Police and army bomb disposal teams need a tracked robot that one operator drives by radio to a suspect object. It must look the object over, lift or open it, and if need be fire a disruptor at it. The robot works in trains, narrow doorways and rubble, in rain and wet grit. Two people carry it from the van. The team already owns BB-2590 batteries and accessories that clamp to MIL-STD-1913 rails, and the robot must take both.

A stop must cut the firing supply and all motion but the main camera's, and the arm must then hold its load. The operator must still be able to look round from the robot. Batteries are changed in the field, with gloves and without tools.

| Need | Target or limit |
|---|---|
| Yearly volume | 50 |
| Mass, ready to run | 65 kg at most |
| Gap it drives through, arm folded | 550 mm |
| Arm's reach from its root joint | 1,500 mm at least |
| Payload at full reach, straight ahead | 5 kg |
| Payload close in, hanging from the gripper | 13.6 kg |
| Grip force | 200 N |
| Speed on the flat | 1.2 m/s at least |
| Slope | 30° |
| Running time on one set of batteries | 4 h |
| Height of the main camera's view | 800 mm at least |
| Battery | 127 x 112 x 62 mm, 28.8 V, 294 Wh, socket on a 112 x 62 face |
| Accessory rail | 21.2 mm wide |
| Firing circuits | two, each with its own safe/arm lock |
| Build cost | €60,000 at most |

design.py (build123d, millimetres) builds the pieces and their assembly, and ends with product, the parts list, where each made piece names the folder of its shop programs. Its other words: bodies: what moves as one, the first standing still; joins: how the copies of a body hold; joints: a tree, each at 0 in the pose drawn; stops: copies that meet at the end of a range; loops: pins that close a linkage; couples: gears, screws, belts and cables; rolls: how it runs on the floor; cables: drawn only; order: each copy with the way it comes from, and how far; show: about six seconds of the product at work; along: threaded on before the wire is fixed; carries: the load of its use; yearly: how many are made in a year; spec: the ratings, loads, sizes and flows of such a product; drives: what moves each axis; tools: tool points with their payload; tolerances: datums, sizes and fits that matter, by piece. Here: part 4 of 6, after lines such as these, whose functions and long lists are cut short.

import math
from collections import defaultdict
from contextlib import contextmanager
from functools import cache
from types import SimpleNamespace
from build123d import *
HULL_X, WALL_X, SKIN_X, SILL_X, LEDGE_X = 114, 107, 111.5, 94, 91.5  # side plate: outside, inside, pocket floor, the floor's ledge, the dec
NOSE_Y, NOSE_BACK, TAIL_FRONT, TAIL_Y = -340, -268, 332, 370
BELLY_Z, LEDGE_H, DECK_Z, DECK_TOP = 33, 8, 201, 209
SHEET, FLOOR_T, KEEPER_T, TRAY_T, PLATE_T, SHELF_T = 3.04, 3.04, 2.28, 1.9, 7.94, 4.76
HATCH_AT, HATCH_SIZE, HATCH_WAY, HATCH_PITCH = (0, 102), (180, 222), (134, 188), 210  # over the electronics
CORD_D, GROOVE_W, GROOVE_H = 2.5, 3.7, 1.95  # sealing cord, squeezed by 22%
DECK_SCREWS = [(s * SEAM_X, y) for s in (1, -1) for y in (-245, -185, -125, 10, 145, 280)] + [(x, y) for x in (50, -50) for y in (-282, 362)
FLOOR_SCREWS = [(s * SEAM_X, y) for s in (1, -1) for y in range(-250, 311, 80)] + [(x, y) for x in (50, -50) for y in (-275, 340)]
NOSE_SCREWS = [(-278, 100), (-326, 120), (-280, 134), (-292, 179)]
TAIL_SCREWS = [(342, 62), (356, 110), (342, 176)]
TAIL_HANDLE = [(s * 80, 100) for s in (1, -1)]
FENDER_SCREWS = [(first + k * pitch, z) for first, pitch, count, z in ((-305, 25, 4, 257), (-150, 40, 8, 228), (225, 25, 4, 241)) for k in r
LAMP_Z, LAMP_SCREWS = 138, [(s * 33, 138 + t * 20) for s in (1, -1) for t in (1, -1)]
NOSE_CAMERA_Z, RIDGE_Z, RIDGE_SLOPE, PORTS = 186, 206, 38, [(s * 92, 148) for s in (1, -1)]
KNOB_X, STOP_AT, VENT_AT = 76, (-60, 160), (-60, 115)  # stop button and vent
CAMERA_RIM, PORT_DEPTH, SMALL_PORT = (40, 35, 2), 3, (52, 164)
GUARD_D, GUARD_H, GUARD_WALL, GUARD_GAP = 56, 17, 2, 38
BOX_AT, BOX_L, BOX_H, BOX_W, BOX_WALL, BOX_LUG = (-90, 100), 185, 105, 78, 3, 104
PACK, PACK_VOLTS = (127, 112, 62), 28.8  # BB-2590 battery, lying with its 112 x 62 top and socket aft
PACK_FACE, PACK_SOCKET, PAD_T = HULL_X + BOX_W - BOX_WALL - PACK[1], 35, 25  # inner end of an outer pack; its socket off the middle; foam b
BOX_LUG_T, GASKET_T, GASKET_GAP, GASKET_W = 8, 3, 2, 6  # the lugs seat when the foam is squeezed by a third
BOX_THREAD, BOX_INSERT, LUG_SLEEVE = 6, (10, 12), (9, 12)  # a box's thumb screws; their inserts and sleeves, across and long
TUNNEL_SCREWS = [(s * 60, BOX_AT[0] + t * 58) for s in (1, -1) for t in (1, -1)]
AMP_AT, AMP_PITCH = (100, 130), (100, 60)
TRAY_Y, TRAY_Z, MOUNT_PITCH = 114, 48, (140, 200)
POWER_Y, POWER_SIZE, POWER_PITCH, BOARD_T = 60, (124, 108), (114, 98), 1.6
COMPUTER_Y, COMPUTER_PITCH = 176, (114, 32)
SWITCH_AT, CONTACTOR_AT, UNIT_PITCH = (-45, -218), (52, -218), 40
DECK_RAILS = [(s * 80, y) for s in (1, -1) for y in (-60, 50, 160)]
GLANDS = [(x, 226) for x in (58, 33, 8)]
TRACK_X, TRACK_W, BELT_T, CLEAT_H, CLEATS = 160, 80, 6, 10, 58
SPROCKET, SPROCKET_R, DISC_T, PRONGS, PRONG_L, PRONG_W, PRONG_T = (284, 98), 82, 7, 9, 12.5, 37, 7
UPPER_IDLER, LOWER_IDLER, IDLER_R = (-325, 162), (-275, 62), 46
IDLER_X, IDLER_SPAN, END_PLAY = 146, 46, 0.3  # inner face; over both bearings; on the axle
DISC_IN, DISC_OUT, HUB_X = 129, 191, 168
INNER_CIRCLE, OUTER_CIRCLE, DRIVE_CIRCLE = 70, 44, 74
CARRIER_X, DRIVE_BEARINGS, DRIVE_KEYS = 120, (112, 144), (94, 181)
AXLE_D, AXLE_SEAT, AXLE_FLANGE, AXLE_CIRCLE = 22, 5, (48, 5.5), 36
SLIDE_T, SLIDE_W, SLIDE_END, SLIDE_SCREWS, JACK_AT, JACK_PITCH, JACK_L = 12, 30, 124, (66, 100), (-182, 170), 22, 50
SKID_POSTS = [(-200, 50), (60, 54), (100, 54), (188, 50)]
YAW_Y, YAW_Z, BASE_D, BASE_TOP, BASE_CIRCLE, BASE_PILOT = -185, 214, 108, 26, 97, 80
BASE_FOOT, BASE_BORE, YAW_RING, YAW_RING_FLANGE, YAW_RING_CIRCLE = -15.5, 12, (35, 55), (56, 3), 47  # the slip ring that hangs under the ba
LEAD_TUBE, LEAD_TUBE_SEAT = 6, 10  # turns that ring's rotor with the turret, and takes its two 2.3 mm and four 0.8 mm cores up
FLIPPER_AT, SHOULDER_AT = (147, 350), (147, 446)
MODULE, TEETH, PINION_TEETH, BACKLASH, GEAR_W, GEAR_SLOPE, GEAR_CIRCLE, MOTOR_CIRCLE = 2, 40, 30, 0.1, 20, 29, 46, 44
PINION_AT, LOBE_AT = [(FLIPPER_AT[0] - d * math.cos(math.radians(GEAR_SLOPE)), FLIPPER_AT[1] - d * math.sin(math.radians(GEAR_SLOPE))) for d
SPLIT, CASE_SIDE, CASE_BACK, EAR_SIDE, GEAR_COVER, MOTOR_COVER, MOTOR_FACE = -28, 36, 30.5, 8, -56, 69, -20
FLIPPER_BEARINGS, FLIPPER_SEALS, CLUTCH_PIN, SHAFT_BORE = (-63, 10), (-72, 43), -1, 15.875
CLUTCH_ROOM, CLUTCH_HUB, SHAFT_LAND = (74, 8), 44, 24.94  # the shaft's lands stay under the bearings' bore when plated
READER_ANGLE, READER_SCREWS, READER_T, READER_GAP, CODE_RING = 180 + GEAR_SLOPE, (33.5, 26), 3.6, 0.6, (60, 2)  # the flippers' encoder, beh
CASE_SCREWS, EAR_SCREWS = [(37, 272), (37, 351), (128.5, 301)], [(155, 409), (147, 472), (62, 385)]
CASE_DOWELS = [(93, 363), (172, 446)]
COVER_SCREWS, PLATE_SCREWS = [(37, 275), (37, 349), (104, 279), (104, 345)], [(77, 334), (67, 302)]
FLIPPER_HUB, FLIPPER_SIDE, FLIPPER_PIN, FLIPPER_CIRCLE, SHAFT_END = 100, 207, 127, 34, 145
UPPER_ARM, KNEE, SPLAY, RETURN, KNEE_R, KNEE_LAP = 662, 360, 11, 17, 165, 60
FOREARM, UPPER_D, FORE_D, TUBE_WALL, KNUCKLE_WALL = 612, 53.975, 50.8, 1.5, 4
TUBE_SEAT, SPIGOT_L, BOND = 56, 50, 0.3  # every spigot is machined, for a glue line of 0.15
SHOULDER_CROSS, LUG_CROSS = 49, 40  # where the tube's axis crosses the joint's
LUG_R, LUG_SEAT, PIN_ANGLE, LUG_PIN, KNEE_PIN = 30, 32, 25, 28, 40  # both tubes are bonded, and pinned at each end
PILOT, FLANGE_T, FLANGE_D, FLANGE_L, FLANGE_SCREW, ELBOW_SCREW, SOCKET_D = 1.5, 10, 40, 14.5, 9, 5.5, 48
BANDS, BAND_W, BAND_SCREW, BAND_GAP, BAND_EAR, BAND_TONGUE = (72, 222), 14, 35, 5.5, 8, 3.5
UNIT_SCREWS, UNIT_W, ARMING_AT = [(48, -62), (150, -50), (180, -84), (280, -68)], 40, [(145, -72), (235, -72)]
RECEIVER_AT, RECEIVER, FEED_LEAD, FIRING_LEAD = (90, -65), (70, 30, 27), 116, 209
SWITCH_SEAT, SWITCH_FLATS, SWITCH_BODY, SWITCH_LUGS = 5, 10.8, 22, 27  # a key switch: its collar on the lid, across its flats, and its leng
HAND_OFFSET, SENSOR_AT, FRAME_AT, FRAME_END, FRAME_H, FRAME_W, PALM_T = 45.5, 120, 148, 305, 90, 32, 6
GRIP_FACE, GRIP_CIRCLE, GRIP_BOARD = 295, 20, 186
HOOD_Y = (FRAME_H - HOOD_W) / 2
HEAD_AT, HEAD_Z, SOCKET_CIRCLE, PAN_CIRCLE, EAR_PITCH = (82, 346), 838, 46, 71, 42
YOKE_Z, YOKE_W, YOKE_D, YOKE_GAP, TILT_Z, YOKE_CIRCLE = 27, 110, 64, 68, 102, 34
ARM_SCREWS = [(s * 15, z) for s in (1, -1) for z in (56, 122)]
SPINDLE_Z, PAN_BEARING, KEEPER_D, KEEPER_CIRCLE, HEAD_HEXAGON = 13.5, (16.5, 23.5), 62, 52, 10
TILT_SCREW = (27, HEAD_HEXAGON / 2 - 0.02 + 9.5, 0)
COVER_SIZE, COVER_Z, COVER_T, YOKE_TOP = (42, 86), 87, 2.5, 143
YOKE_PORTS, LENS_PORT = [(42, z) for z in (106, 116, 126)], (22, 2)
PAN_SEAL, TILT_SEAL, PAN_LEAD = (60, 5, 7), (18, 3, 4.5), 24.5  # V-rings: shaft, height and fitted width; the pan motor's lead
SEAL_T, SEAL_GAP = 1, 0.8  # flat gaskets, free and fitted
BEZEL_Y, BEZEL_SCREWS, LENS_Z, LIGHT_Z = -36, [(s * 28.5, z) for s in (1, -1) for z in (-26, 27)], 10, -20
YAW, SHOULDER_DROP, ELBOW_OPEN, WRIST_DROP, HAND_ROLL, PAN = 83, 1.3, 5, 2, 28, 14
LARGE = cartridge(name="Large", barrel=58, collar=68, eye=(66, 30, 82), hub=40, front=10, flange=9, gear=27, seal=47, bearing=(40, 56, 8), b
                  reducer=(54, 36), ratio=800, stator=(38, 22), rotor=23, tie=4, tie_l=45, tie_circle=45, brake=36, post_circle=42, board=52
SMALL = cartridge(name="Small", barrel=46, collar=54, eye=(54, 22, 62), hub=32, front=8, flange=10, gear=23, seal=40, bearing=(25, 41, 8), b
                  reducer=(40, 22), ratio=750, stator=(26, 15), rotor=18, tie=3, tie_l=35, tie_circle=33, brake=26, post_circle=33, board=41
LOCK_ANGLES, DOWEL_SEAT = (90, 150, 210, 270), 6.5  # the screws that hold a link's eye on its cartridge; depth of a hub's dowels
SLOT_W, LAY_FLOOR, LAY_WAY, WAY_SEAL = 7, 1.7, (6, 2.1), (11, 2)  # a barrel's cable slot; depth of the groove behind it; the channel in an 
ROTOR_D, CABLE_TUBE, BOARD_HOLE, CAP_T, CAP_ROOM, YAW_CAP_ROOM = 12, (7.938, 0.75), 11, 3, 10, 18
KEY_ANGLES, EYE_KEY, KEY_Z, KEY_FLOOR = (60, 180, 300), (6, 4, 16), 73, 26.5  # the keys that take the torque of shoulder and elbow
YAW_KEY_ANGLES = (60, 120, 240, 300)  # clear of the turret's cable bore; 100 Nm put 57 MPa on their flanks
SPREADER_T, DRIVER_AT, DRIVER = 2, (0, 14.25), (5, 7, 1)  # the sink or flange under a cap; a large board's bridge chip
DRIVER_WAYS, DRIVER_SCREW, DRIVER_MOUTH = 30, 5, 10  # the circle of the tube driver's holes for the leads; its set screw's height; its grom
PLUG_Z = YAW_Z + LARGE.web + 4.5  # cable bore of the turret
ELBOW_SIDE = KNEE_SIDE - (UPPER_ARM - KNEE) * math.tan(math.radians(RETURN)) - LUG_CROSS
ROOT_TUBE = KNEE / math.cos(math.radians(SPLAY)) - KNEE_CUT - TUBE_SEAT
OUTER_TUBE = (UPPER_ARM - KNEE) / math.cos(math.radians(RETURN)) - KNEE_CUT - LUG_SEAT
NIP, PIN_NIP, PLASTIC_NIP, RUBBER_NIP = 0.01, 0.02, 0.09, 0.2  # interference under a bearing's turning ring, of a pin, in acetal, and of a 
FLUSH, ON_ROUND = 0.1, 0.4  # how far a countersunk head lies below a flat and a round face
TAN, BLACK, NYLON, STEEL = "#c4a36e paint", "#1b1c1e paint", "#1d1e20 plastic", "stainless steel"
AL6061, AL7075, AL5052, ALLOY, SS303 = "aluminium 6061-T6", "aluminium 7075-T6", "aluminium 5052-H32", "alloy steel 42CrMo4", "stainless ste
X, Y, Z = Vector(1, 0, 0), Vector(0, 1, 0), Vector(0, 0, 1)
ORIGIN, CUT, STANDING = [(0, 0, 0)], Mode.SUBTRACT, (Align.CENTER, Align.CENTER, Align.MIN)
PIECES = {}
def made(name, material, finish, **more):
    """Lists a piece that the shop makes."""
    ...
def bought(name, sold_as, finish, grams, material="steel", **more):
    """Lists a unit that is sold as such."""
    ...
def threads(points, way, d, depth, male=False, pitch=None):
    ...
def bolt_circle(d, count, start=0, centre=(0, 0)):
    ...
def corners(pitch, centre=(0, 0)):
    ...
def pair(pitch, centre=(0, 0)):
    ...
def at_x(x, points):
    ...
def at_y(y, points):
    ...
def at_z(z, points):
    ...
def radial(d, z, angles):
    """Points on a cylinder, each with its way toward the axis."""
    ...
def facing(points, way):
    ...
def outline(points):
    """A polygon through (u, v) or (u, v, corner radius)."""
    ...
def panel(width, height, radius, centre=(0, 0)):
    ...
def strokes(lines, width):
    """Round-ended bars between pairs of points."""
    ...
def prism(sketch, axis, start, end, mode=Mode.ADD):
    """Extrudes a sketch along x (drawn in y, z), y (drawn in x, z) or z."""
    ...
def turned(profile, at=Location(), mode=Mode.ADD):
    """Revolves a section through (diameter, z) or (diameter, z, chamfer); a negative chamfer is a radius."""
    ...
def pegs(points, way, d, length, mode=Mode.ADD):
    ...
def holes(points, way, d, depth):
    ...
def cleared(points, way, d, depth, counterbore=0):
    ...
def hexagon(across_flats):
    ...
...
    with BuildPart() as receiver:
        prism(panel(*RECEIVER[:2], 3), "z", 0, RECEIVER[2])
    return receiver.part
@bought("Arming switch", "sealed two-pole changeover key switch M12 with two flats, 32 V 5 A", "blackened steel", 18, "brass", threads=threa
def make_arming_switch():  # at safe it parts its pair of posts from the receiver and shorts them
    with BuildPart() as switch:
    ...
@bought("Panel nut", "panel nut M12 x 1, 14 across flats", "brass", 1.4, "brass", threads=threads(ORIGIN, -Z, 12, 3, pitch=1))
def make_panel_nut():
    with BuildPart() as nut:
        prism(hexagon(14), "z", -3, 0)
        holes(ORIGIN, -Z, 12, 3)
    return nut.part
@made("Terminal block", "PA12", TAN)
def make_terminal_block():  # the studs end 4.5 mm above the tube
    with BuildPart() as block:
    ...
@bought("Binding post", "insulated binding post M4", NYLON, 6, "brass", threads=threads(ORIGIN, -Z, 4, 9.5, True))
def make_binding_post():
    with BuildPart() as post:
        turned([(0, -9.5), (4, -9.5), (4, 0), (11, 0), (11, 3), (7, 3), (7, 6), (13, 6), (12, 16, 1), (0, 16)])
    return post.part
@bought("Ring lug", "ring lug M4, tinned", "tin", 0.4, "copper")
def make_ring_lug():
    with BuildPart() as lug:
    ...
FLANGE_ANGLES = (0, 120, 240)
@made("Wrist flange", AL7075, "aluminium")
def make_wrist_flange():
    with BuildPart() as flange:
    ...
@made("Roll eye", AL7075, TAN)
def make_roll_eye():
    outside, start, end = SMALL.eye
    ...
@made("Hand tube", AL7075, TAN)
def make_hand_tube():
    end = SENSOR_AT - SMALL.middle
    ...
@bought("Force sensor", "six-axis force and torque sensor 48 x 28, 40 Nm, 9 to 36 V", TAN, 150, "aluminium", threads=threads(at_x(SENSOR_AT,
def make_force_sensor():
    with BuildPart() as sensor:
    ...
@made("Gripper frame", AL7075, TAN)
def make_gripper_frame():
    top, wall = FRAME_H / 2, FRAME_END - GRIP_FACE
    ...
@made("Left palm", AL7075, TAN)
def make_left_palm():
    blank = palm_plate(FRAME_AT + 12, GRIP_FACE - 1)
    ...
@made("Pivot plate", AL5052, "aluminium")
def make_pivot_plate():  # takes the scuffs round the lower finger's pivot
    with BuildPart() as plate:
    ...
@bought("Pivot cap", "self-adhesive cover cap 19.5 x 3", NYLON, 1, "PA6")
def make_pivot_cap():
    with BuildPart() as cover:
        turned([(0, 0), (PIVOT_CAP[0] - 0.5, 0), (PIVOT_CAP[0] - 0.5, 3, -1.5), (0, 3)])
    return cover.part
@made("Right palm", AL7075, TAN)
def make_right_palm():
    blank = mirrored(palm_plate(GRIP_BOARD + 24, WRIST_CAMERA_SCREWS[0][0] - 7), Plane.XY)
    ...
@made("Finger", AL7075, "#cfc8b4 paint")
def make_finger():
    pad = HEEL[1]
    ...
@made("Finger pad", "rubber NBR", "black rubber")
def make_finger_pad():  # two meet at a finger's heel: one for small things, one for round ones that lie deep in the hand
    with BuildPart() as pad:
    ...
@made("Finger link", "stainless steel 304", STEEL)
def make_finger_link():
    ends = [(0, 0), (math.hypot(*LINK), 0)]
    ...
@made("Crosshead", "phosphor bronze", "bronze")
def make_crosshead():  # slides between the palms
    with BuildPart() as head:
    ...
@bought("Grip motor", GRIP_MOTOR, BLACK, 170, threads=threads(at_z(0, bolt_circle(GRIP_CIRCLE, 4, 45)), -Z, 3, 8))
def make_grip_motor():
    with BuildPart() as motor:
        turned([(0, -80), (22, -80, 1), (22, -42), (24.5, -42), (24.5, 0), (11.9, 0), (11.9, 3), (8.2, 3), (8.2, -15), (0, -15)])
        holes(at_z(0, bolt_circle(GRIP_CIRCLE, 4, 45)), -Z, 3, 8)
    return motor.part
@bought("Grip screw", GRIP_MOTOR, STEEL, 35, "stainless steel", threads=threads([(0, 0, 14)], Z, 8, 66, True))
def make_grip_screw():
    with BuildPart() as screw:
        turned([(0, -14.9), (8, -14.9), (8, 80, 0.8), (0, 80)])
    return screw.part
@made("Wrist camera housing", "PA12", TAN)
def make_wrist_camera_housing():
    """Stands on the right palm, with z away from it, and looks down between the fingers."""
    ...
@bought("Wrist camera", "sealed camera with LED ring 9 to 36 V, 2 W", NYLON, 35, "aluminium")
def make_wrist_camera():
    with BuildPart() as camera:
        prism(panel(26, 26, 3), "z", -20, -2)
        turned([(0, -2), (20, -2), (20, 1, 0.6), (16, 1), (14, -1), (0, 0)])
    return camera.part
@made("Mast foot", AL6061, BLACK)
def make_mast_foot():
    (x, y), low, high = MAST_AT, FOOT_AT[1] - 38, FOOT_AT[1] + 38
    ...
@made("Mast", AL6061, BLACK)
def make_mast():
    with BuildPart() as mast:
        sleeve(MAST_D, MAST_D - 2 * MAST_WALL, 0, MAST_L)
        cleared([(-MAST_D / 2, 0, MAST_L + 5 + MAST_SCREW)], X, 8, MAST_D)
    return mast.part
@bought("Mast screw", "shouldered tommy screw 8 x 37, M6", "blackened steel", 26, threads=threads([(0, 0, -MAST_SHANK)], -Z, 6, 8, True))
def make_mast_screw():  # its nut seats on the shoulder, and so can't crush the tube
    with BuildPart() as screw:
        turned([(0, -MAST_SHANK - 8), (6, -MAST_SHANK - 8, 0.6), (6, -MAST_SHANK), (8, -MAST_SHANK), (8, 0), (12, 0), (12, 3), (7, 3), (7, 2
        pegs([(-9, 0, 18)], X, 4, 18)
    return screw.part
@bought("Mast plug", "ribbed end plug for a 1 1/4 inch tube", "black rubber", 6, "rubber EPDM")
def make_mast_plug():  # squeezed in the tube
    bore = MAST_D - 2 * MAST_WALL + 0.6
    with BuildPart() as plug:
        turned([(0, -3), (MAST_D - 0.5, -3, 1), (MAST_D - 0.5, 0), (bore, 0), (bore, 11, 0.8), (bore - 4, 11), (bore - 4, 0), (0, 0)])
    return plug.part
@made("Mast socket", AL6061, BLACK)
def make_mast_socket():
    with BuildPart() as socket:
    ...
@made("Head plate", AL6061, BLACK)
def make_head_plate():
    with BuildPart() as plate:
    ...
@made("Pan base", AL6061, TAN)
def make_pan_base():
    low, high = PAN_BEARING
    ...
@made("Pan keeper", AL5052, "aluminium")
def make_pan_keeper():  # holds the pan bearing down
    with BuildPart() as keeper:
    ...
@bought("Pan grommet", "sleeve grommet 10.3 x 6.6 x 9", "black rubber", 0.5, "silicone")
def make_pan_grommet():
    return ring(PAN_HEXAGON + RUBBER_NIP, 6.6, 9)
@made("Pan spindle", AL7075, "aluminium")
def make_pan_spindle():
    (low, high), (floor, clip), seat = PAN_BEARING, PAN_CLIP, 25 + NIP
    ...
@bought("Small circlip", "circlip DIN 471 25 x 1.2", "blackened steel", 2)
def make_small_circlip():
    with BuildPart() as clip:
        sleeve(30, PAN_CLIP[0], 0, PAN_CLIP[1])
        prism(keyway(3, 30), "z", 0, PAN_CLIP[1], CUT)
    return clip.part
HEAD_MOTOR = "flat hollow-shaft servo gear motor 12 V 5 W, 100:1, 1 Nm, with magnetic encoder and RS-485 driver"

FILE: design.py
@bought("Head motor", HEAD_MOTOR, BLACK, 55, "aluminium")
def make_head_motor():
    with BuildPart() as motor:
        pegs(ORIGIN, Z, 34, 12)
        prism(strokes([pair(EAR_PITCH)], 8), "z", 0, 2.5)
        holes(ORIGIN, Z, 14, 12)
        cleared(at_z(0, pair(EAR_PITCH)), Z, 3, 2.5)
    return motor.part


@bought("Head motor output", HEAD_MOTOR, "steel", 12)
def make_head_motor_output():
    with BuildPart() as output:
        pegs([(0, 0, 0.5)], Z, 13.8, 12.5)
        prism(hexagon(HEAD_HEXAGON - 0.04), "z", 13, 24)
        holes(ORIGIN, Z, 6.44, 24)
    return output.part


def v_ring_room(shaft, height, width):
    """Its section, from the face that the lip sweeps."""
    return [(shaft, 0), (shaft + 2.6 * height, 0), (shaft + 2.6 * height, width), (shaft, width)]


@bought("Pan seal", "V-ring V-60A", "black rubber", 5, "rubber NBR")
def make_pan_seal():
    return v_ring(*PAN_SEAL)


@bought("Tilt seal", "V-ring V-18A", "black rubber", 1, "rubber NBR")
def make_tilt_seal():
    return v_ring(*TILT_SEAL)


@made("Yoke", "PA12", TAN)
def make_yoke():
    side, gap, bridge = YOKE_W / 2, YOKE_GAP / 2, 50
    half = [(41, YOKE_Z), (side, 42), (side, YOKE_TOP - 12), (44, YOKE_TOP), (gap, YOKE_TOP), (gap, bridge)]
    with BuildPart() as yoke:
        prism(outline([*half, *[(-x, z) for x, z in half[::-1]]]), "y", -42, 42)
        prism(outline([(-41, YOKE_Z), (41, YOKE_Z), (YOKE_D / 2, 52), (YOKE_D / 2, YOKE_TOP - 12), (20, YOKE_TOP), (-20, YOKE_TOP), (-YOKE_D / 2, YOKE_TOP - 12), (-YOKE_D / 2, 52)]), "x", -side, side, Mode.INTERSECT)
        prism(outline([(s * x, t * y, 4) for s, t, flip in ((1, 1, 1), (-1, 1, -1), (-1, -1, 1), (1, -1, -1)) for x, y in ((side + 1, 24), (38, 42))[::flip]]), "z", YOKE_Z, YOKE_TOP, Mode.INTERSECT)
        holes([(0, 0, YOKE_Z)], Z, 44.2, 6)
        turned(v_ring_room(*PAN_SEAL), Pos(0, 0, YOKE_Z - 1), CUT)
        cleared(at_z(bridge, bolt_circle(YOKE_CIRCLE, 3)), -Z, 3, 20, 10)
        for s in (1, -1):
            prism(panel(COVER_SIZE[0] + 0.6, COVER_SIZE[1] + 0.6, 5, (0, COVER_Z)), "x", s * side, s * (side - COVER_T - SEAL_GAP), CUT)
            holes(at_x(s * side, ARM_SCREWS), X * -s, 2.2, 12)
        holes(at_y(-YOKE_D / 2, YOKE_PORTS), Y, 3.5, 2)
        # Left arm: the tilt motor's seat
        holes([(side, 0, TILT_Z)], -X, 34.6, side - gap - 2.5)
        holes([(side, 0, TILT_Z)], -X, 16, side - gap)
        prism(strokes([pair(EAR_PITCH, (0, TILT_Z))], 8.6), "x", side, 46.5, CUT)
        holes(at_x(side, pair(EAR_PITCH, (0, TILT_Z))), -X, 2.2, 18)
        # Right arm: the bearing's seat; cable ways down both arms to the pan axis
        holes([(-side, 0, TILT_Z)], X, 21.4, side - gap - 2)
        holes([(-side, 0, TILT_Z)], X, 18, side - gap)
        prism(panel(17, TILT_Z - 48, 0, (-2.5, (TILT_Z + 48) / 2)), "x", -side, -42, CUT)
        prism(strokes([((-7, 52), (-7, 66)), ((-7, 66), (-11, 78)), ((-11, 78), (-11, 92))], 8), "x", side, 42, CUT)
        prism(outline([(-50, 56), (-50, 44), (-42, 36), (42, 36), (50, 44), (50, 56), (40, 56), (34, 46), (-34, 46), (-40, 56)]), "y", -11, -4.5, CUT)
        holes([(0, 0, YOKE_Z)], Z, 22, 19)
    return yoke.part


@made("Yoke cover", "PA12", TAN)
def make_yoke_cover():
    with BuildPart() as cover:
        with BuildSketch(), Locations((0, COVER_Z)):
            RectangleRounded(*COVER_SIZE, 5)
        extrude(amount=COVER_T)
        cleared(at_z(0, ARM_SCREWS), Z, 3, COVER_T)
    return cover.part


@made("Yoke gasket", "rubber EPDM", "black rubber")
def make_yoke_gasket():
    with BuildPart() as gasket:
        with BuildSketch(), Locations((0, COVER_Z)):
            RectangleRounded(*COVER_SIZE, 5)
            RectangleRounded(20, 70, 5, mode=CUT)
        extrude(amount=SEAL_T)
        cleared(at_z(0, ARM_SCREWS), Z, 3, SEAL_T)
    return gasket.part


@made("Tilt pivot", SS303, STEEL)
def make_tilt_pivot():
    with BuildPart() as pivot:
        turned([(8, 0), (14.5, 0, 0.3), (14.5, 1.5), (12 + NIP, 1.5), (12 + NIP, 17, 0.5), (8, 17)])
    return pivot.part


def camera_front():
    return outline([(-33, -31, 4), (33, -31, 4), (33, 34, 3), (25, 40, 3), (-25, 40, 3), (-33, 34, 3)])


def camera_room():
    return panel(50, 62, 3, (0, 4))


@made("Bezel gasket", "rubber EPDM", "black rubber")
def make_bezel_gasket():
    with BuildPart() as gasket:
        prism(camera_front() - camera_room(), "z", 0, SEAL_T)
        holes(at_z(0, BEZEL_SCREWS), Z, 3, SEAL_T)
    return gasket.part


@made("Camera shell", "PA12", TAN)
def make_camera_shell():
    with BuildPart() as shell:
        prism(camera_front(), "y", BEZEL_Y + SEAL_GAP, 36)
        chamfer(shell.edges().group_by(Axis.Y)[-1], 2.5)
        prism(camera_room(), "y", BEZEL_Y, 33.5, CUT)
        for s in (1, -1):
            turned(v_ring_room(*TILT_SEAL), facing([(s * YOKE_GAP / 2, 0, 0)], X * -s)[0], CUT)
        prism(panel(4, 10, 0, (24, 0)), "y", 8, 34)
        prism(Rot(0, 0, 30) * hexagon(HEAD_HEXAGON + 0.2), "x", 24, 34, CUT)
        holes([TILT_SCREW], Y, 6.2, 30)  # a screw on the hexagon's flat takes out its play
        holes([TILT_SCREW], -Y, 2.2, 10)
        holes([(-34, 0, 0)], X, 12.3, 10)
        holes(at_y(BEZEL_Y, BEZEL_SCREWS), Y, 2.2, 10)
    return shell.part


@made("Camera bezel", "PA12", TAN)
def make_camera_bezel():
    with BuildPart() as bezel:
        prism(camera_front(), "y", BEZEL_Y - 8, BEZEL_Y)
        prism(outline([(-34, -37), (34, -37), (34, 30), (24, 37), (-24, 37), (-34, 30)]), "y", BEZEL_Y - 8, BEZEL_Y - 3.5, CUT)  # leaves the sun hood
        holes([(0, BEZEL_Y, LENS_Z)], -Y, 30, 4)
        holes([(0, BEZEL_Y, LENS_Z)], -Y, 34.2, 2)
        holes([(x, BEZEL_Y, LIGHT_Z) for x in (-15, -5, 5, 15)], -Y, 6, 4)
        cleared(at_y(BEZEL_Y, BEZEL_SCREWS), -Y, 3, 4)
        holes(at_y(BEZEL_Y - 3.5, [LENS_PORT]), Y, 6, 1.5)
    return bezel.part


@made("Camera window", "acrylic", "dark grey clear")
def make_camera_window():
    with BuildPart() as window:
        with BuildSketch():
            Circle(17)
        extrude(amount=2)
    return window.part


@bought("Zoom camera", "zoom block camera 12 V 4 W with balanced video output, RS-485 control and a switched lamp output", NYLON, 180, "aluminium")
def make_zoom_camera():
    with BuildPart() as camera:
        prism(panel(38, 44, 3), "z", 0, 56)
        turned([(0, 56), (33, 56), (33, 69), (28, 69), (26, 66), (0, 68)])
    return camera.part


@bought("Head lamp", "four-LED light bar 12 V 2 W", "chrome", 10, "aluminium")
def make_head_lamp():
    with BuildPart() as lamp:
        prism(panel(42, 10, 2), "z", -5, 0)
        pegs([(x, 0, 0) for x in (-15, -5, 5, 15)], Z, 5.4, 3)
    return lamp.part


STUD = threads(ORIGIN, -Z, 8, 7, True)


@bought("Whip antenna", "whip antenna 4.9 GHz on an M8 coaxial stud", NYLON, 35, "PVC", threads=STUD)
def make_whip_antenna():
    with BuildPart() as antenna:
        turned([(0, -7), (8, -7), (8, 0), (14, 0), (14, 12), (10, 16), (9, 180), (14, 182), (14, 202, 1.5), (0, 202)])
    return antenna.part


@bought("Dipole antenna", "sleeve dipole antenna 2.4 GHz on an M8 coaxial stud", NYLON, 60, "PVC", threads=STUD)
def make_dipole_antenna():
    with BuildPart() as antenna:
        turned([(0, -7), (8, -7), (8, 0), (19, 0), (19, 22), (14, 26), (14, 80), (19, 84), (19, 118), (16, 122), (16, 250, -4), (0, 250)])
    return antenna.part


@bought("Panoramic camera", "360 degree camera with its own cell, on a stick with an M8 stud", NYLON, 240, "PC", threads=STUD)
def make_panoramic_camera():
    with BuildPart() as camera:
        prism(outline([(-23, 172, 5), (23, 172, 5), (23, 268), (20, 274), (20, 316, 8), (-20, 316, 8), (-20, 274), (-23, 268)]), "y", -13, 13)
        chamfer(camera.edges().group_by(Axis.Y)[0] + camera.edges().group_by(Axis.Y)[-1], 3)
        turned([(0, -7), (8, -7), (8, 0), (22, 0), (22, 20), (16, 24), (16, 172), (0, 172)])
        for way in (Y, -Y):
            turned([(0, 12), (24, 12), (24, 15), (19, 15), (12, 18.5), (0, 20)], facing([(0, 0, 285)], way)[0])
    return camera.part


@bought("Action camera", "action camera with its own cell, case and jointed arm on an M8 stud", "#4a4e52 plastic", 190, "PC", threads=STUD)
def make_action_camera():
    """Hangs under the head plate: z points down."""
    with BuildPart() as camera:
        prism(panel(42, 52, 6, (68, 24)), "y", -16, 16)
        chamfer(camera.edges().group_by(Axis.Y)[0] + camera.edges().group_by(Axis.Y)[-1], 2.5)
        prism(panel(20, 20, 4, (62, 12)), "y", 16, 23)
        turned([(0, -7), (8, -7), (8, 0), (18, 0), (18, 40, 2), (0, 40)])
        prism(strokes([((0, 24), (52, 24))], 14), "y", -6, 6)
        for x, way in ((24, -Z), (37, Z)):  # thumb screws
            turned([(0, 0), (7, 0), (7, 26), (14, 32), (14, 38), (0, 38)], facing([(x, 0, 24)], way)[0])
    return camera.part


# ======== Assembly: each copy's place, body, joins and step
# Screws through a sealed wall have a sealing ring under the head, and are drawn plain
# The hull's seams, the turret's covers, the links' eyes, the firing unit's lid, the gripper's palms and the cable holes of these two
# are closed on a sealant that stays soft, which is left out

PLACES, BODIES, JOINS, STEPS = defaultdict(list), defaultdict(list), [], [[]]
SCREWS = {"cap": ("Cap screw", "ISO4762"), "button": ("Button screw", "ISO7380"), "sunk": ("Countersunk screw", "ISO10642")}
HULL = Location()


def spot(frame, point=(0, 0, 0)):
    return [round(v, 4) for v in (frame * Pos(point)).position]


def heading(frame, way=Z):
    return [round(v, 7) for v in (frame * Pos(way)).position - frame.position]


def place(piece, at, body):
    PLACES[piece].append(at)
    BODIES[body].append(f"{piece}-{len(PLACES[piece])}")
    return BODIES[body][-1]


def step(copies, way=None, travel=150, **more):
    STEPS[-1].append({"put": copies, **({"from": way, "travel": travel} if way else {}), **more})


def fit(piece, at, body, way=None, travel=150, **joins):
    """Places one copy, which comes from that way in its own frame; joins are kind=other copy."""
    copy = place(piece, at, body)
    step([copy], way and heading(at, way), travel)
    JOINS.extend([copy, other, kind] for kind, other in joins.items())
    return copy

def screw(kind, d, length, frame, points, way, body, below=FLUSH):
    """Screws that are driven along that way, with their heads on the points."""
    piece = "Tapping screw"
    if kind in SCREWS:
        piece = f"{SCREWS[kind][0]} M{d}x{length}"
        PIECES[piece] = {"bought": f"{SCREWS[kind][1]} M{d}x{length} A4-80 with threadlocker", "finish": STEEL}
    seats = [frame * at * Pos(0, 0, -below * (kind == "sunk")) for at in facing(points, -way)]
    copies = [place(piece, at, body) for at in seats]
    step(copies, heading(frame, -way), length + 5)
    return copies


def tapping(frame, points, way, body):
    return screw("tapping", 2.9, 9.5, frame, points, way, body)


def dowels(c, frame, points, body, hub, join="press"):
    """Set into a face that looks along -z."""
    pins = [place(f"{c.name} dowel", frame * Pos(*p, DOWEL_SEAT - c.dowel), body) for p in points]
    step(pins, heading(frame, -Z), 20)
    JOINS.extend([pin, hub, join] for pin in pins)


def bearing(number, at, outer_body, inner_body, way, housing=None, shaft=None):
    """The ring that turns is pressed into its housing or onto its shaft; the other slides against a shoulder."""
    rings = []
    for name, body, seat in ((f"Bearing {number} outer ring", outer_body, housing), (f"Bearing {number} inner ring", inner_body, shaft)):
        PIECES[name] = {"bought": f"BEARING {number}"}
        rings.append(place(name, at, body))
        if seat:
            JOINS.append([rings[-1], seat, "press"])
    step(rings, heading(at, way), 300)
    return rings


@contextmanager
def aside(name, frame, way, travel=300):
    """What is fitted inside is built on the bench, and then comes from that way as one."""
    STEPS.append([])
    yield
    steps = STEPS.pop()
    STEPS[-1].append({"group": name, "steps": steps})
    step([f"@{name}"], heading(frame, way), travel)


def frame_at(origin, x_dir, z_dir):
    return Location(Plane(origin=origin, x_dir=x_dir, z_dir=z_dir))


def outward(s, centre, x=0):
    """On the left (1) or right (-1) side: z away from the hull, x to the rear."""
    return frame_at((s * x, *centre), Y, X * s)


def up(z):
    return Pos(0, 0, z)


OVER = Rot(180, 0, 0)
BASE = Pos(0, YAW_Y, YAW_Z)
TURRET = Pos(0, YAW_Y, 0) * Rot(0, 0, -90 - YAW)
YAW_JOINT = TURRET * up(YAW_Z)
FLIPPERS = TURRET * frame_at(at_y(0, [FLIPPER_AT])[0], X, Y)
PINION = TURRET * frame_at(at_y(0, [PINION_AT])[0], X, Y)
EAR = TURRET * frame_at(at_y(EAR_SIDE - PILOT, [SHOULDER_AT])[0], -X, Y)
UPPER = EAR * Rot(0, 0, -SHOULDER_DROP)
ROOT = UPPER * leaning(SHOULDER_CROSS, SPLAY)
UNDER_ARM = ROOT * Rot(0, -90, 0)
KNUCKLE = ROOT * up(TUBE_SEAT + ROOT_TUBE)
LUG = UPPER * Pos(UPPER_ARM, 0, ELBOW_SIDE) * Rot(0, 0, 180)
OUTER = LUG * LUG_AXIS * up(LUG_SEAT)
FORE = LUG * OVER * Rot(0, 0, ELBOW_OPEN)
WRIST = FORE * Pos(FOREARM, 0, LARGE.middle - SMALL.middle) * Rot(0, 0, 180)
WRIST_OUT = WRIST * Rot(0, 0, WRIST_DROP)
UNROLLED = WRIST_OUT * up(-HAND_OFFSET) * OVER
HAND = UNROLLED * Rot(HAND_ROLL, 0, 0)
ROLL, ROLL_OUT = [at * frame_at((SMALL.middle, 0, 0), -Z, -X) for at in (UNROLLED, HAND)]
HOOD = HAND * Pos(0, HOOD_Y) * OVER
GRIP = HAND * frame_at((GRIP_FACE, 0, 0), Y, X)
HEAD = Pos(*HEAD_AT, HEAD_Z)
PANNED = HEAD * Rot(0, 0, PAN)
CAMERA = PANNED * up(TILT_Z)
POWER = Pos(0, POWER_Y, TRAY_Z + 8)
SIDES = ((1, "left"), (-1, "right"))
CARTRIDGES = {}


def fit_hub(c, at, body, way=None):
    flange = fit(f"{c.name} hub", at, body, way)
    dowels(c, at, bolt_circle(c.circle, 2), body, flange)
    return flange


def fit_output(c, at, out, case, output):
    """A wrist joint's hub in its seal, retainer and bearing."""
    fit(f"{c.name} lip seal", at * up(2.5), case, -Z, press=fit(f"{c.name} retainer", at, case))
    flange = fit_hub(c, out, output, -Z)
    fit(f"{c.name} hub grommet", out, output, -Z, 20, press=flange)
    rings = [place(f"{c.name} bearing outer ring", at, case), place(f"{c.name} bearing inner ring", at, output)]
    step(rings, heading(at))
    JOINS.append([rings[1], flange, "press"])
    fit(f"{c.name} ring nut", out, output, Z)
    return flange


def fit_drum_output(name, c, at, out, case, output, flange):
    """Bearing and dowels are bonded to the reducer's output, so that no press loads its gears."""
    rings = [place(f"{c.name} bearing outer ring", at, case), place(f"{c.name} bearing inner ring", at, output)]
    step(rings, heading(at, -Z))
    JOINS.append([rings[1], flange, "glue"])
    fit("Output snap ring", out, output, -Z, snap=flange)
    with aside(f"{name} retainer", at, -Z):
        fit(f"{c.name} lip seal", at * up(2.5), case, -Z, press=fit(f"{c.name} retainer", at, case))
    dowels(c, out, bolt_circle(c.circle, 2), output, flange, "glue")
    fit(f"{c.name} hub grommet", out, output, -Z, 20, press=flange)


def fit_cartridge(name, c, at, out, case, output):
    """Builds one joint on the bench, all but its board and cap. at: the barrel's place; out: the hub's. Gives the barrel."""
    rotor, size = f"{name} rotor", c.name
    housing = fit("Yaw barrel" if name == "yaw" else f"{size} barrel", at, case)
    _, front_ring = bearing("6801", at * up(c.web + 2), case, rotor, Z)
    stator = fit(f"{size} stator", at, case, Z, glue=housing)
    with aside(f"{name} rotor", at, Z):
        shaft = fit(f"{size} rotor shaft", at, rotor, press=front_ring)
        magnets = fit(f"{size} rotor", at, rotor, Z, glue=shaft)
    with aside(f"{name} end plate", at, Z):
        plate = fit(f"{size} end plate", at, case)
        fit("Stator grommet", at * Pos(0, c.lead, c.end), case, Z, press=plate)
        fit("Bus grommet", at * Pos(c.way, 0, c.end), case, Z, press=plate)
        rear_ring, _ = bearing("6801", at * up(c.end - 1.5), case, rotor, -Z, shaft=shaft)
        JOINS.append([rear_ring, plate, "glue"])
    reducer = f"{name.title() if name in ('yaw', 'shoulder') else size} reducer"
    with aside(f"{name} reducer", at, -Z):
        gears = [place(reducer, at, case), place(f"{reducer} output", out, output), place(f"{reducer} input", at, rotor)]
        step(gears)
        dowels(c, at * up(c.web) * OVER, reducer_dowels(c), case, gears[0])
    screw("cap", c.tie, c.tie_l, at, at_z(c.brake_z, tie_screws(c)), -Z, case)
    if c is SMALL:
        fit("Backing ring", at, case, -Z)
        with aside(f"{name} output", at, -Z):
            JOINS.append([gears[1], fit_output(c, at, out, case, output), "press"])
    elif name != "yaw":
        fit_drum_output(name, c, at, out, case, output, gears[1])
    if name != "yaw":
        screw("cap", 2.5, 8, at, at_z(c.front - 2.5, retainer_screws(c)), Z, case)
    stopper = "Yaw brake" if name == "yaw" else f"{size} brake"
    step([place(stopper, at, case), place(f"{stopper} disc", at, rotor)], heading(at))
    step([place("Spacer 12", at * Pos(*p, c.brake_z + 3), case) for p in board_posts(c)], heading(at))
    fit("Motor encoder ring", at * up(c.brake_z + 8.5), rotor, Z, glue=shaft)
    tube = fit(f"{size} cable tube", out, output, Z, glue=gears[1])
    fit("Output encoder ring", out * up(c.board_z - 4), output, Z, glue=tube)
    for a in YAW_KEY_ANGLES if name == "yaw" else KEY_ANGLES if c is LARGE else ():
        fit("Eye key", at * Rot(0, 0, a), case, X, 10)
    CARTRIDGES[name] = SimpleNamespace(size=c, at=at, case=case, output=output, barrel=housing, motor=[stator, magnets], gears=gears)
    return housing


def close_cartridge(name, slip_ring=None):
    """With both links on, the leads' crimped contacts click into their plugs; board and cap follow."""
    unit = CARTRIDGES[name]
    c, at, case = unit.size, unit.at, unit.case
    top, between = at * up(c.board_z + BOARD_T), SPREADER_T if slip_ring or c is LARGE else 0
    cover, room, length = ("Yaw cap", YAW_CAP_ROOM, 8) if name == "yaw" else (f"{c.name} cap", CAP_ROOM, 8 + between)
    if name != "yaw":
        fit("Way seal", at * frame_at((c.barrel / 2 - LAY_FLOOR, 0, c.step - WAY_SEAL[0] / 2), Y, X), case, Y, 40, glue=unit.barrel)
    with aside(f"{name} board", at, Z, 40):
        board = fit(f"{c.name} servo board", at * up(c.board_z), case)
        if c is LARGE:
            fit("Driver chip", top * Pos(*DRIVER_AT), case, Z, solder=board)
    step([place(f"Spacer {CAP_ROOM - between}", top * Pos(*p), case) for p in board_posts(c)], heading(at), 40)
    if name == "yaw":
        driver = fit("Tube driver", top, case, Z, 40)
        fit("Tube grommet", top * up(CAP_ROOM - SPREADER_T), case, Z, 40, press=driver)
        step([place(f"Spacer {room - CAP_ROOM}", top * Pos(*p, CAP_ROOM), case) for p in board_posts(c)], heading(at), 40)
        fit("Set screw", top * facing([(0, LEAD_TUBE / 2 + 4, DRIVER_SCREW)], Y)[0], case, Z, 30)
    elif slip_ring:
        step([place(slip_ring, at * up(c.board_z), case), place(f"{slip_ring} rotor", at * up(c.board_z), unit.output)], heading(at), 40)
    elif between:
        with aside(f"{name} sink", at, Z, 40):
            fit("Thermal pad", top * Pos(*DRIVER_AT, DRIVER[2] + SEAL_GAP - SEAL_T), case, -Z, glue=fit("Heat sink", top, case))
    fit(f"{c.name} O-ring", at * up(c.end - 4), case, Z, 60)
    fit(cover, at, case, Z, 60)
    screw("button", 2.5, length, top, at_z(room + CAP_T, board_posts(c)), -Z, case)


def lock_eye(c, at, body):
    """These screws keep a link on its cartridge; at shoulder and elbow three keys take the torque."""
    for points, way in radial(c.eye[0], c.lock, LOCK_ANGLES):
        screw("sunk", 4, 10, at, points, way, body, ON_ROUND)


def fit_side(s, side):
    """A side plate with its drive, amplifier, lower axle, skid posts and the side box's inserts."""
    drive, wheel = outward(s, SPROCKET) * Rot(0, 0, 90 - 90 * s), f"{side} sprocket"
    fit(f"{side.title()} side plate", HULL, "hull")
    with aside(f"{side} drive", drive, Z):
        carrier = fit("Drive carrier", drive, "hull")
        with aside(f"{side} shaft", drive, -Z):
            shaft = fit("Drive shaft", drive, wheel)
            for x, way in zip(DRIVE_BEARINGS, (-Z, Z)):
                bearing("6004", drive * up(x), "hull", wheel, way, shaft=shaft)
        fit("Drive seal", drive * up(165) * OVER, "hull", -Z, press=carrier)
        for x in DRIVE_KEYS:
            fit("Drive key", drive * up(x), wheel, X)
    step([place("Track motor", drive, "hull"), place("Track motor output", drive, wheel)], heading(drive, -Z))
    screw("sunk", 6, 25, drive, at_z(CARRIER_X, bolt_circle(DRIVE_CIRCLE, 4, 45)), -Z, "hull")
    fit("Track amplifier", outward(s, AMP_AT, WALL_X), "hull", -Z)
    screw("button", 4, 16, outward(s, AMP_AT), at_z(HULL_X, corners(AMP_PITCH)), -Z, "hull")
    fit("Lower axle", outward(s, LOWER_IDLER), "hull", Z)
    screw("cap", 5, 12, outward(s, LOWER_IDLER), at_z(HULL_X + AXLE_FLANGE[1], axle_screws()), -Z, "hull")
    step([place("Skid post", outward(s, p), "hull") for p in SKID_POSTS], [s, 0, 0])
    step([place("Axle washer", outward(s, p, WALL_X - 1.6), "hull") for p in SKID_POSTS], [-s, 0, 0], 20)
    screw("cap", 8, 20, HULL, at_x(s * (WALL_X - 1.6), SKID_POSTS), X * s, "hull")
    step([place("Box insert", outward(s, p, HULL_X), "hull") for p in BOX_SCREWS], [s, 0, 0], 20)


def fit_hull():
    under = BELLY_Z - FLOOR_T
    fit("Floor", HULL, "hull")
    fit("Pack tunnel", HULL, "hull", Z)
    tapping(HULL, at_z(under, TUNNEL_SCREWS), Z, "hull")
    with aside("nose", HULL, Z):
        nose, front = fit("Nose", HULL, "hull"), frame_at((0, NOSE_Y, LAMP_Z), X, -Y)
        fit("Lamp", front, "hull", Z)
        fit("Lamp glass", front * up(2), "hull", Z)
        fit("Lamp bezel", front, "hull", Z)
        screw("button", 4, 12, HULL, at_y(NOSE_Y - 6, LAMP_SCREWS), Y, "hull")
        screw("button", 4, 8, HULL, at_y(NOSE_Y + PORT_DEPTH, PORTS), Y, "hull")
        fit("Drive camera", frame_at((0, NOSE_Y, NOSE_CAMERA_Z), X, -Y), "hull", Z, glue=nose)
        fit("Main switch", facing([KNOB_AT], KNOB_WAY)[0], "hull", Z)
    with aside("tail", HULL, Z):
        fit("Tail", HULL, "hull")
        for piece, at, y in (("Stop guard", STOP_AT, TAIL_Y), ("Stop button", STOP_AT, TAIL_Y + GUARD_WALL), ("Vent", VENT_AT, TAIL_Y)):
            fit(piece, frame_at(at_y(y, [at])[0], X, Y), "hull", Z)
        fit("Tail handle", HULL, "hull", Y)
        screw("cap", 6, 20, HULL, at_y(TAIL_Y - 8, TAIL_HANDLE), Y, "hull")
    for s, side in SIDES:
        with aside(f"{side} side", HULL, X * s):
            fit_side(s, side)
        screw("sunk", 5, 16, HULL, at_x(s * HULL_X, NOSE_SCREWS + TAIL_SCREWS), X * -s, "hull")
    screw("sunk", 4, 10, HULL, at_z(under, FLOOR_SCREWS), Z, "hull")
    for piece, at in (("Network switch", SWITCH_AT), ("Contactor", CONTACTOR_AT)):
        fit(piece, Pos(*at, BELLY_Z), "hull", Z, 300)
        screw("sunk", 4, 10, HULL, at_z(under, pair(UNIT_PITCH, at)), Z, "hull")
    mounts = corners(MOUNT_PITCH, (0, TRAY_Y))
    step([place("Rubber mount", Pos(*p, BELLY_Z), "hull") for p in mounts], [0, 0, 1], 300)
    screw("sunk", 4, 8, HULL, at_z(under, mounts), Z, "hull")
    with aside("electronics", HULL, Z):
        tray = fit("Tray", up(TRAY_Z), "hull")
        for p in STANDOFFS:
            fit("Tray standoff", Pos(*p, TRAY_Z), "hull", -Z, press=tray)
        fit("Power board", POWER, "hull", Z)
        screw("button", 3, 6, POWER, at_z(BOARD_T, corners(POWER_PITCH)), -Z, "hull")
        fit("Computer", Pos(0, COMPUTER_Y, TRAY_Z + 8), "hull", Z)
        screw("button", 3, 6, HULL, at_z(TRAY_Z + 10, corners(COMPUTER_PITCH, (0, COMPUTER_Y))), -Z, "hull")
    screw("button", 4, 8, HULL, at_z(TRAY_Z + TRAY_T, mounts), -Z, "hull")
    fit("Deck seal", up(DECK_Z + GROOVE_H / 2), "hull", Z)
    fit("Deck", HULL, "hull", Z)
    screw("button", 4, 16, HULL, at_z(DECK_TOP, DECK_SCREWS), -Z, "hull")
    step([place("Gland", Pos(*p, DECK_TOP), "hull") for p in GLANDS], [0, 0, 1])
    fit("Hatch seal", up(DECK_TOP - SHEET - GROOVE_H / 2), "hull", Z)
    fit("Hatch", up(DECK_TOP - SHEET), "hull", Z)
    screw("button", 4, 8, HULL, at_z(DECK_TOP, pair(HATCH_PITCH, HATCH_AT)), -Z, "hull")
    step([place("Deck rail", Pos(*p, DECK_TOP) * Rot(0, 0, 90), "hull") for p in DECK_RAILS], [0, 0, 1])
    screw("cap", 4, 14, HULL, at_z(DECK_TOP + 5, DECK_RAIL_SCREWS), -Z, "hull")


def fit_pack(name, at, way, travel):
    """A pack is plugged in outside the hull, on its slack leads, and slid home."""
    with aside(f"{name} pack", HULL, way, travel):
        fit("Pack plug", at * facing([(PACK[0] / 2, 0, PACK[1] / 2 + PACK_SOCKET)], X)[0], "hull", Z, press=fit("Battery", at, "hull"))


def fit_packs():
    fit_pack("middle", outward(1, BOX_AT, -PACK[1] / 2), X, 300)
    for s, side in SIDES:
        box = outward(s, BOX_AT, HULL_X)
        fit("Pack pad", outward(1, BOX_AT, s * (PACK[1] / 2 + PACK_FACE) / 2 - PAD_T / 2), "hull", Z * s, 200)
        fit_pack(side, box * up(BOX_W - BOX_WALL) * OVER, X * s, 130)
        with aside(f"{side} box", box, Z, 100):
            door = fit("Side box", box, "hull")
            fit("Box gasket", box * up(GASKET_GAP - GASKET_T), "hull", -Z, glue=door)
            for p in BOX_SCREWS:
                fit("Lug sleeve", outward(s, p, HULL_X), "hull", Z, 20, press=door)
        step([place("Box screw", outward(s, p, HULL_X + LUG_SLEEVE[1]), "hull") for p in BOX_SCREWS], [s, 0, 0], 25)


def fit_running_gear(s, side):
    drive, wheel = outward(s, SPROCKET) * Rot(0, 0, 90 - 90 * s), f"{side} sprocket"
    with aside(wheel, drive, Z):
        fit("Sprocket hub", drive, wheel)
        fit("Inner sprocket half", drive * up(DISC_IN - DISC_T), wheel, -Z)
        screw("sunk", 5, 16, drive, at_z(DISC_IN - DISC_T, bolt_circle(INNER_CIRCLE, 3, 60)), Z, wheel)
        fit("Outer sprocket half", drive * up(DISC_OUT + DISC_T) * Rot(0, 180, 0), wheel, -Z)
        screw("button", 5, 16, drive, at_z(DISC_OUT + DISC_T, bolt_circle(OUTER_CIRCLE, 6, 30)), -Z, wheel)
    fit("Hub washer", drive * up(DISC_OUT + 4), wheel, Z)
    screw("button", 6, 16, drive, [(0, 0, DISC_OUT + 6)], -Z, wheel)
    slide, jack = outward(s, UPPER_IDLER, HULL_X), outward(s, JACK_AT, HULL_X)
    with aside(f"{side} tensioner", slide, Z):
        fit("Tension slide", slide, "hull")
        fit("Upper axle", outward(s, UPPER_IDLER), "hull", Z)
        screw("cap", 5, 16, slide, at_z(SLIDE_T + AXLE_FLANGE[1], axle_screws()), -Z, "hull")
    step([place("Slide washer", slide * Pos(u, 0, SLIDE_T), "hull") for u in SLIDE_SCREWS], [s, 0, 0])
    screw("cap", 6, 25, slide, [(u, 0, SLIDE_T + 1.6) for u in SLIDE_SCREWS], -Z, "hull")
    with aside(f"{side} jack", jack, Z):
        fit("Jack block", jack, "hull")
        fit("Jack screw", jack * frame_at((UPPER_IDLER[0] + SLIDE_END - JACK_AT[0], 0, 6.5), Y, X), "hull", Z)
        fit("Lock nut", jack * frame_at((6, 0, 6.5), Y, X), "hull", Z)
    screw("cap", 4, 20, jack, at_z(13, pair(JACK_PITCH)), -Z, "hull")
    for name, centre in ((f"{side} upper idler", UPPER_IDLER), (f"{side} lower idler", LOWER_IDLER)):
        at = outward(s, centre, IDLER_X)
        with aside(name, at, Z):
            idler = fit("Idler", at, name)
            bearing("6001", at, name, "hull", -Z, idler)
            bearing("6001", at * up(IDLER_SPAN - 8), name, "hull", Z, idler)
        fit("Axle washer", at * up(IDLER_SPAN + END_PLAY), "hull", Z)
        screw("button", 8, 12, at, [(0, 0, IDLER_SPAN + END_PLAY + 1.6)], -Z, "hull")
    middle = frame_at((s * TRACK_X, 0, 0), Y, X)
    fit("Skid", middle, "hull", Z * s)
    step([place("Hub washer", outward(s, p, TRACK_X + TRACK_W / 2), "hull") for p in SKID_POSTS], [s, 0, 0])
    screw("button", 6, 16, HULL, at_x(s * (TRACK_X + TRACK_W / 2 + 2), SKID_POSTS), X * -s, "hull")
    plies, belt = [place("Track cord", middle * at, "hull") for at in PLIES], place("Track", middle, "hull")
    JOINS.extend([belt, ply, "overmould"] for ply in plies)
    for layer in (*plies, belt):
        step([layer], in_place="wound")
    fit(f"{side.title()} fender", HULL, "hull", Z)
    screw("sunk", 3, 10, HULL, [(s * EDGE_X, y, z + SHEET) for y, z in FENDER_SCREWS], -Z, "hull")


def fit_turret():
    with aside("yaw drive", BASE, Z):
        yaw_barrel = fit_cartridge("yaw", LARGE, YAW_JOINT, BASE, "turret", "hull")
        rings = [place("Yaw bearing outer ring", BASE, "hull"), place("Yaw bearing inner ring", BASE, "turret")]
        step(rings, [0, 0, -1])
        JOINS.append([rings[1], yaw_barrel, "press"])
        fit("Yaw retainer", YAW_JOINT, "turret", -Z)
        screw("cap", 3, 10, YAW_JOINT, at_z(5.5, retainer_screws(LARGE)), Z, "turret")
        with aside("arm base", BASE, -Z):
            JOINS.append([CARTRIDGES["yaw"].gears[1], fit_hub(LARGE, BASE, "hull"), "press"])
            fit("Arm base", BASE, "hull", -Z)
            screw("cap", 5, 16, BASE, at_z(-FLANGE_T, bolt_circle(LARGE.circle, 6, 30)), Z, "hull")
        foot = BASE * up(BASE_FOOT)
        with aside("yaw slip ring", BASE, -Z):
            brushes = [place("Yaw slip ring", foot, "hull"), place("Yaw slip ring rotor", foot, "turret")]
            step(brushes)
            fit("Lead tube", foot, "turret", Z, glue=brushes[1])
        screw("cap", 3, 10, foot, at_z(-YAW_RING_FLANGE[1], bolt_circle(YAW_RING_CIRCLE, 3)), Z, "hull")
        with aside("base ring", BASE, Z):
            fit("Yaw seal", BASE * up(BASE_TOP) * OVER, "hull", -Z, press=fit("Base ring", BASE, "hull"))
    screw("button", 6, 40, BASE, at_z(BASE_TOP, bolt_circle(BASE_CIRCLE, 6)), -Z, "hull")
    with aside("turret", TURRET, Z):
        housing = fit("Turret housing", TURRET, "turret")
        fit("Plug", TURRET * facing([(-CASE_SIDE + 0.4, 0, PLUG_Z)], -X)[0], "turret", Z)
        meshed = PINION * Rot(0, 0, -GEAR_SLOPE * (1 + TEETH / PINION_TEETH) + 180 / PINION_TEETH)
        with aside("flipper motor", PINION, Z, 150):
            motor = [place("Flipper motor", PINION * up(MOTOR_FACE), "turret"), place("Flipper motor shaft", meshed * up(MOTOR_FACE), "flipper pinion")]
            step(motor)
            dowels(LARGE, PINION * up(MOTOR_FACE), [MOTOR_DOWEL], "turret", motor[0])
        screw("cap", 4, 12, PINION, at_z(SPLIT + 4.2, bolt_circle(MOTOR_CIRCLE, 4)), Z, "turret")
        reader = FLIPPERS * Rot(0, 0, -READER_ANGLE) * up(CLUTCH_ROOM[1] - READER_T)
        fit("Flipper encoder", reader, "turret", -Z)
        screw("button", 2.5, 8, reader, at_z(0, reader_screws()), Z, "turret")
        pinion = meshed * up(SPLIT - 1 - GEAR_W)
        fit("Flipper pinion", pinion, "flipper pinion", -Z, glue=motor[1])  # retaining compound keeps the key from fretting
        fit("Hub washer", pinion, "flipper pinion", -Z)
        screw("button", 6, 16, pinion, ORIGIN, Z, "flipper pinion")
        with aside("flipper shaft", FLIPPERS, -Z):
            shaft = fit("Flipper shaft", FLIPPERS, "flippers")
            clutch = fit("Slip clutch", FLIPPERS, "flippers", Z, 200)
            fit("Clutch pin", FLIPPERS * facing([(-20, 0, CLUTCH_PIN)], X)[0], "flippers", Z, press=shaft)
            fit("Flipper encoder ring", reader * up(-READER_GAP - CODE_RING[1]), "flippers", Z, 200, glue=clutch)
            fit("Flipper gear", FLIPPERS * up(SPLIT - 1 - GEAR_W), "flippers", -Z)
            screw("cap", 5, 16, FLIPPERS, at_z(SPLIT - 9, bolt_circle(GEAR_CIRCLE, 6)), Z, "flippers")
            for z, way in zip(FLIPPER_BEARINGS, (-Z, Z)):
                bearing("6005", FLIPPERS * up(z), "turret", "flippers", way, shaft=shaft)
        with aside("shoulder drive", EAR, Z):
            fit_cartridge("shoulder", LARGE, UPPER, EAR, "upper arm", "turret")
        screw("cap", 5, 16, EAR, at_z(-FLANGE_T, bolt_circle(LARGE.circle, 6, 30)), Z, "turret")
        for at in facing(at_y(SPLIT + 6, CASE_DOWELS), -Y):
            fit("Case dowel", TURRET * at, "turret", Z, press=housing)
        cover = fit("Gear cover", TURRET, "turret", -Y)
        screw("cap", 3, 35, TURRET, at_y(GEAR_COVER, CASE_SCREWS), Y, "turret")
        screw("button", 3, 12, TURRET, at_y(SPLIT - 5, EAR_SCREWS), Y, "turret")
        fit("Flipper seal", FLIPPERS * up(FLIPPER_SEALS[0]), "turret", -Z, press=cover)
        fit("Flipper seal", FLIPPERS * up(FLIPPER_SEALS[1] + 7) * OVER, "turret", -Z, press=housing)
        fit("Motor cover", TURRET, "turret", Y)
        screw("cap", 3, 40, TURRET, at_y(MOTOR_COVER, COVER_SCREWS), -Y, "turret")
        screw("button", 3, 6, TURRET, at_y(MOTOR_COVER + 3, PLATE_SCREWS), -Y, "turret")
    for points, way in radial(2 * CASE_SIDE, LARGE.lock, LOCK_ANGLES):
        screw("sunk", 4, 12, YAW_JOINT, points, way, "turret")
    close_cartridge("yaw")
    for at, plate in ((FLIPPERS, FLIPPERS * up(FLIPPER_SIDE + PLATE_T) * OVER), (FLIPPERS * OVER, FLIPPERS * OVER * up(FLIPPER_SIDE))):
        dowels(LARGE, at * up(FLIPPER_SIDE) * OVER, pair(FLIPPER_CIRCLE), "flippers", fit("Flipper hub", at, "flippers", Z))
        fit("Hub pin", at * facing([(-17.5, 0, FLIPPER_PIN)], X)[0], "flippers", Z, press=shaft)
        step([place("Flipper", plate, "flippers")], heading(at), 30)
        screw("cap", 6, 20, at, at_z(FLIPPER_SIDE + PLATE_T, bolt_circle(FLIPPER_CIRCLE, 6)), -Z, "flippers")


def fit_upper_arm():
    with aside("upper arm", UPPER, Z):
        root = fit("Root tube", ROOT * up(TUBE_SEAT), "upper arm")
        bands = [ROOT * up(x) * Rot(0, 180, 0) for x in BANDS]
        for at, way in zip(bands, (Z, -Z)):
            fit("Arm band", at, "upper arm", way, clamp=root)
        step([place("Shoulder eye", UPPER, "upper arm")], heading(ROOT, -Z))
        knuckle = fit("Knuckle", KNUCKLE, "upper arm", Z, glue=root)
        outer = fit("Outer tube", OUTER, "upper arm", -Z, glue=knuckle)
        step([place("Elbow lug", LUG, "upper arm")], heading(OUTER, -Z))
        JOINS.extend([["Shoulder eye-1", root, "glue"], ["Elbow lug-1", outer, "glue"]])
        for z, inner in ((LUG_PIN, "Elbow lug-1"), (OUTER_TUBE - KNEE_PIN, knuckle)):
            for points, way in radial(UPPER_D, z, [180 + PIN_ANGLE]):
                fit("Tube pin", OUTER * facing(points, -way)[0], "upper arm", Z, 20, press=inner)
        for z, inner in zip(ROOT_PINS, ("Shoulder eye-1", knuckle)):
            fit("Tube pin", ROOT * facing([(UPPER_D / 2, 0, TUBE_SEAT + z)], X)[0], "upper arm", Z, 20, press=inner)
        for at in (KNUCKLE, KNUCKLE * KNEE_END * OVER):
            fit("Knuckle pad", at * Pos(KNEE_R, 0, 0) * Rot(0, 0.5, 0) * Pos(-KNEE_R, 0, 0), "upper arm", Y, glue=knuckle)
        for at in facing([(x, 3.5 - UPPER_D / 2, 0) for x in (FEED_LEAD, FIRING_LEAD)], -Y):
            fit("Lead grommet", UNDER_ARM * at, "upper arm", Z, 20, press=root)
        with aside("firing unit", UNDER_ARM, -Y):
            case, lid = fit("Firing case", UNDER_ARM, "upper arm"), UNDER_ARM * up(UNIT_W / 2 - 3)
            for s in (1, -1):
                for at in facing([(x, -BAND_SCREW, s * BAND_TONGUE / 2) for x in BANDS], Z * s):
                    fit("Band bush", UNDER_ARM * at, "upper arm", Z, 10, press=case)
            fit("Firing receiver", UNDER_ARM * Pos(*RECEIVER_AT, 3 - UNIT_W / 2), "upper arm", Z, glue=case)
            with aside("firing lid", lid, Z):
                fit("Firing lid", lid, "upper arm")
                for p in ARMING_AT:
                    fit("Arming switch", lid * Pos(*p, SWITCH_SEAT), "upper arm", Z)
                    fit("Panel nut", lid * Pos(*p), "upper arm", -Z)
            tapping(UNDER_ARM, at_z(UNIT_W / 2, UNIT_SCREWS), -Z, "upper arm")
        for at in bands:
            screw("cap", 4, 20, at, [(BAND_GAP / 2 + BAND_EAR, -BAND_SCREW, 0)], -X, "upper arm")
        with aside("elbow drive", FORE, Z):
            fit_cartridge("elbow", LARGE, FORE, LUG * OVER, "forearm", "upper arm")
            fit("Elbow flange", LUG, "upper arm", Z)
            screw("cap", 5, 16, LUG, at_z(FLANGE_T, bolt_circle(LARGE.circle, 6, 30)), -Z, "upper arm")
        for points, way in radial(SOCKET_D, ELBOW_SCREW, ELBOW_ANGLES):
            screw("sunk", 5, 10, LUG, points, way, "upper arm", ON_ROUND)
    lock_eye(LARGE, UPPER, "upper arm")
    close_cartridge("shoulder")


def fit_wrist_flange(at, body):
    fit("Wrist flange", at, body, Z)
    screw("cap", 4, 8, at, at_z(3.5, bolt_circle(SMALL.circle, 6, 30)), -Z, body)


def lock_wrist_flange(at, body):
    for points, way in radial(SOCKET_D, FLANGE_SCREW, FLANGE_ANGLES):
        screw("sunk", 4, 8, at, points, way, body, ON_ROUND)
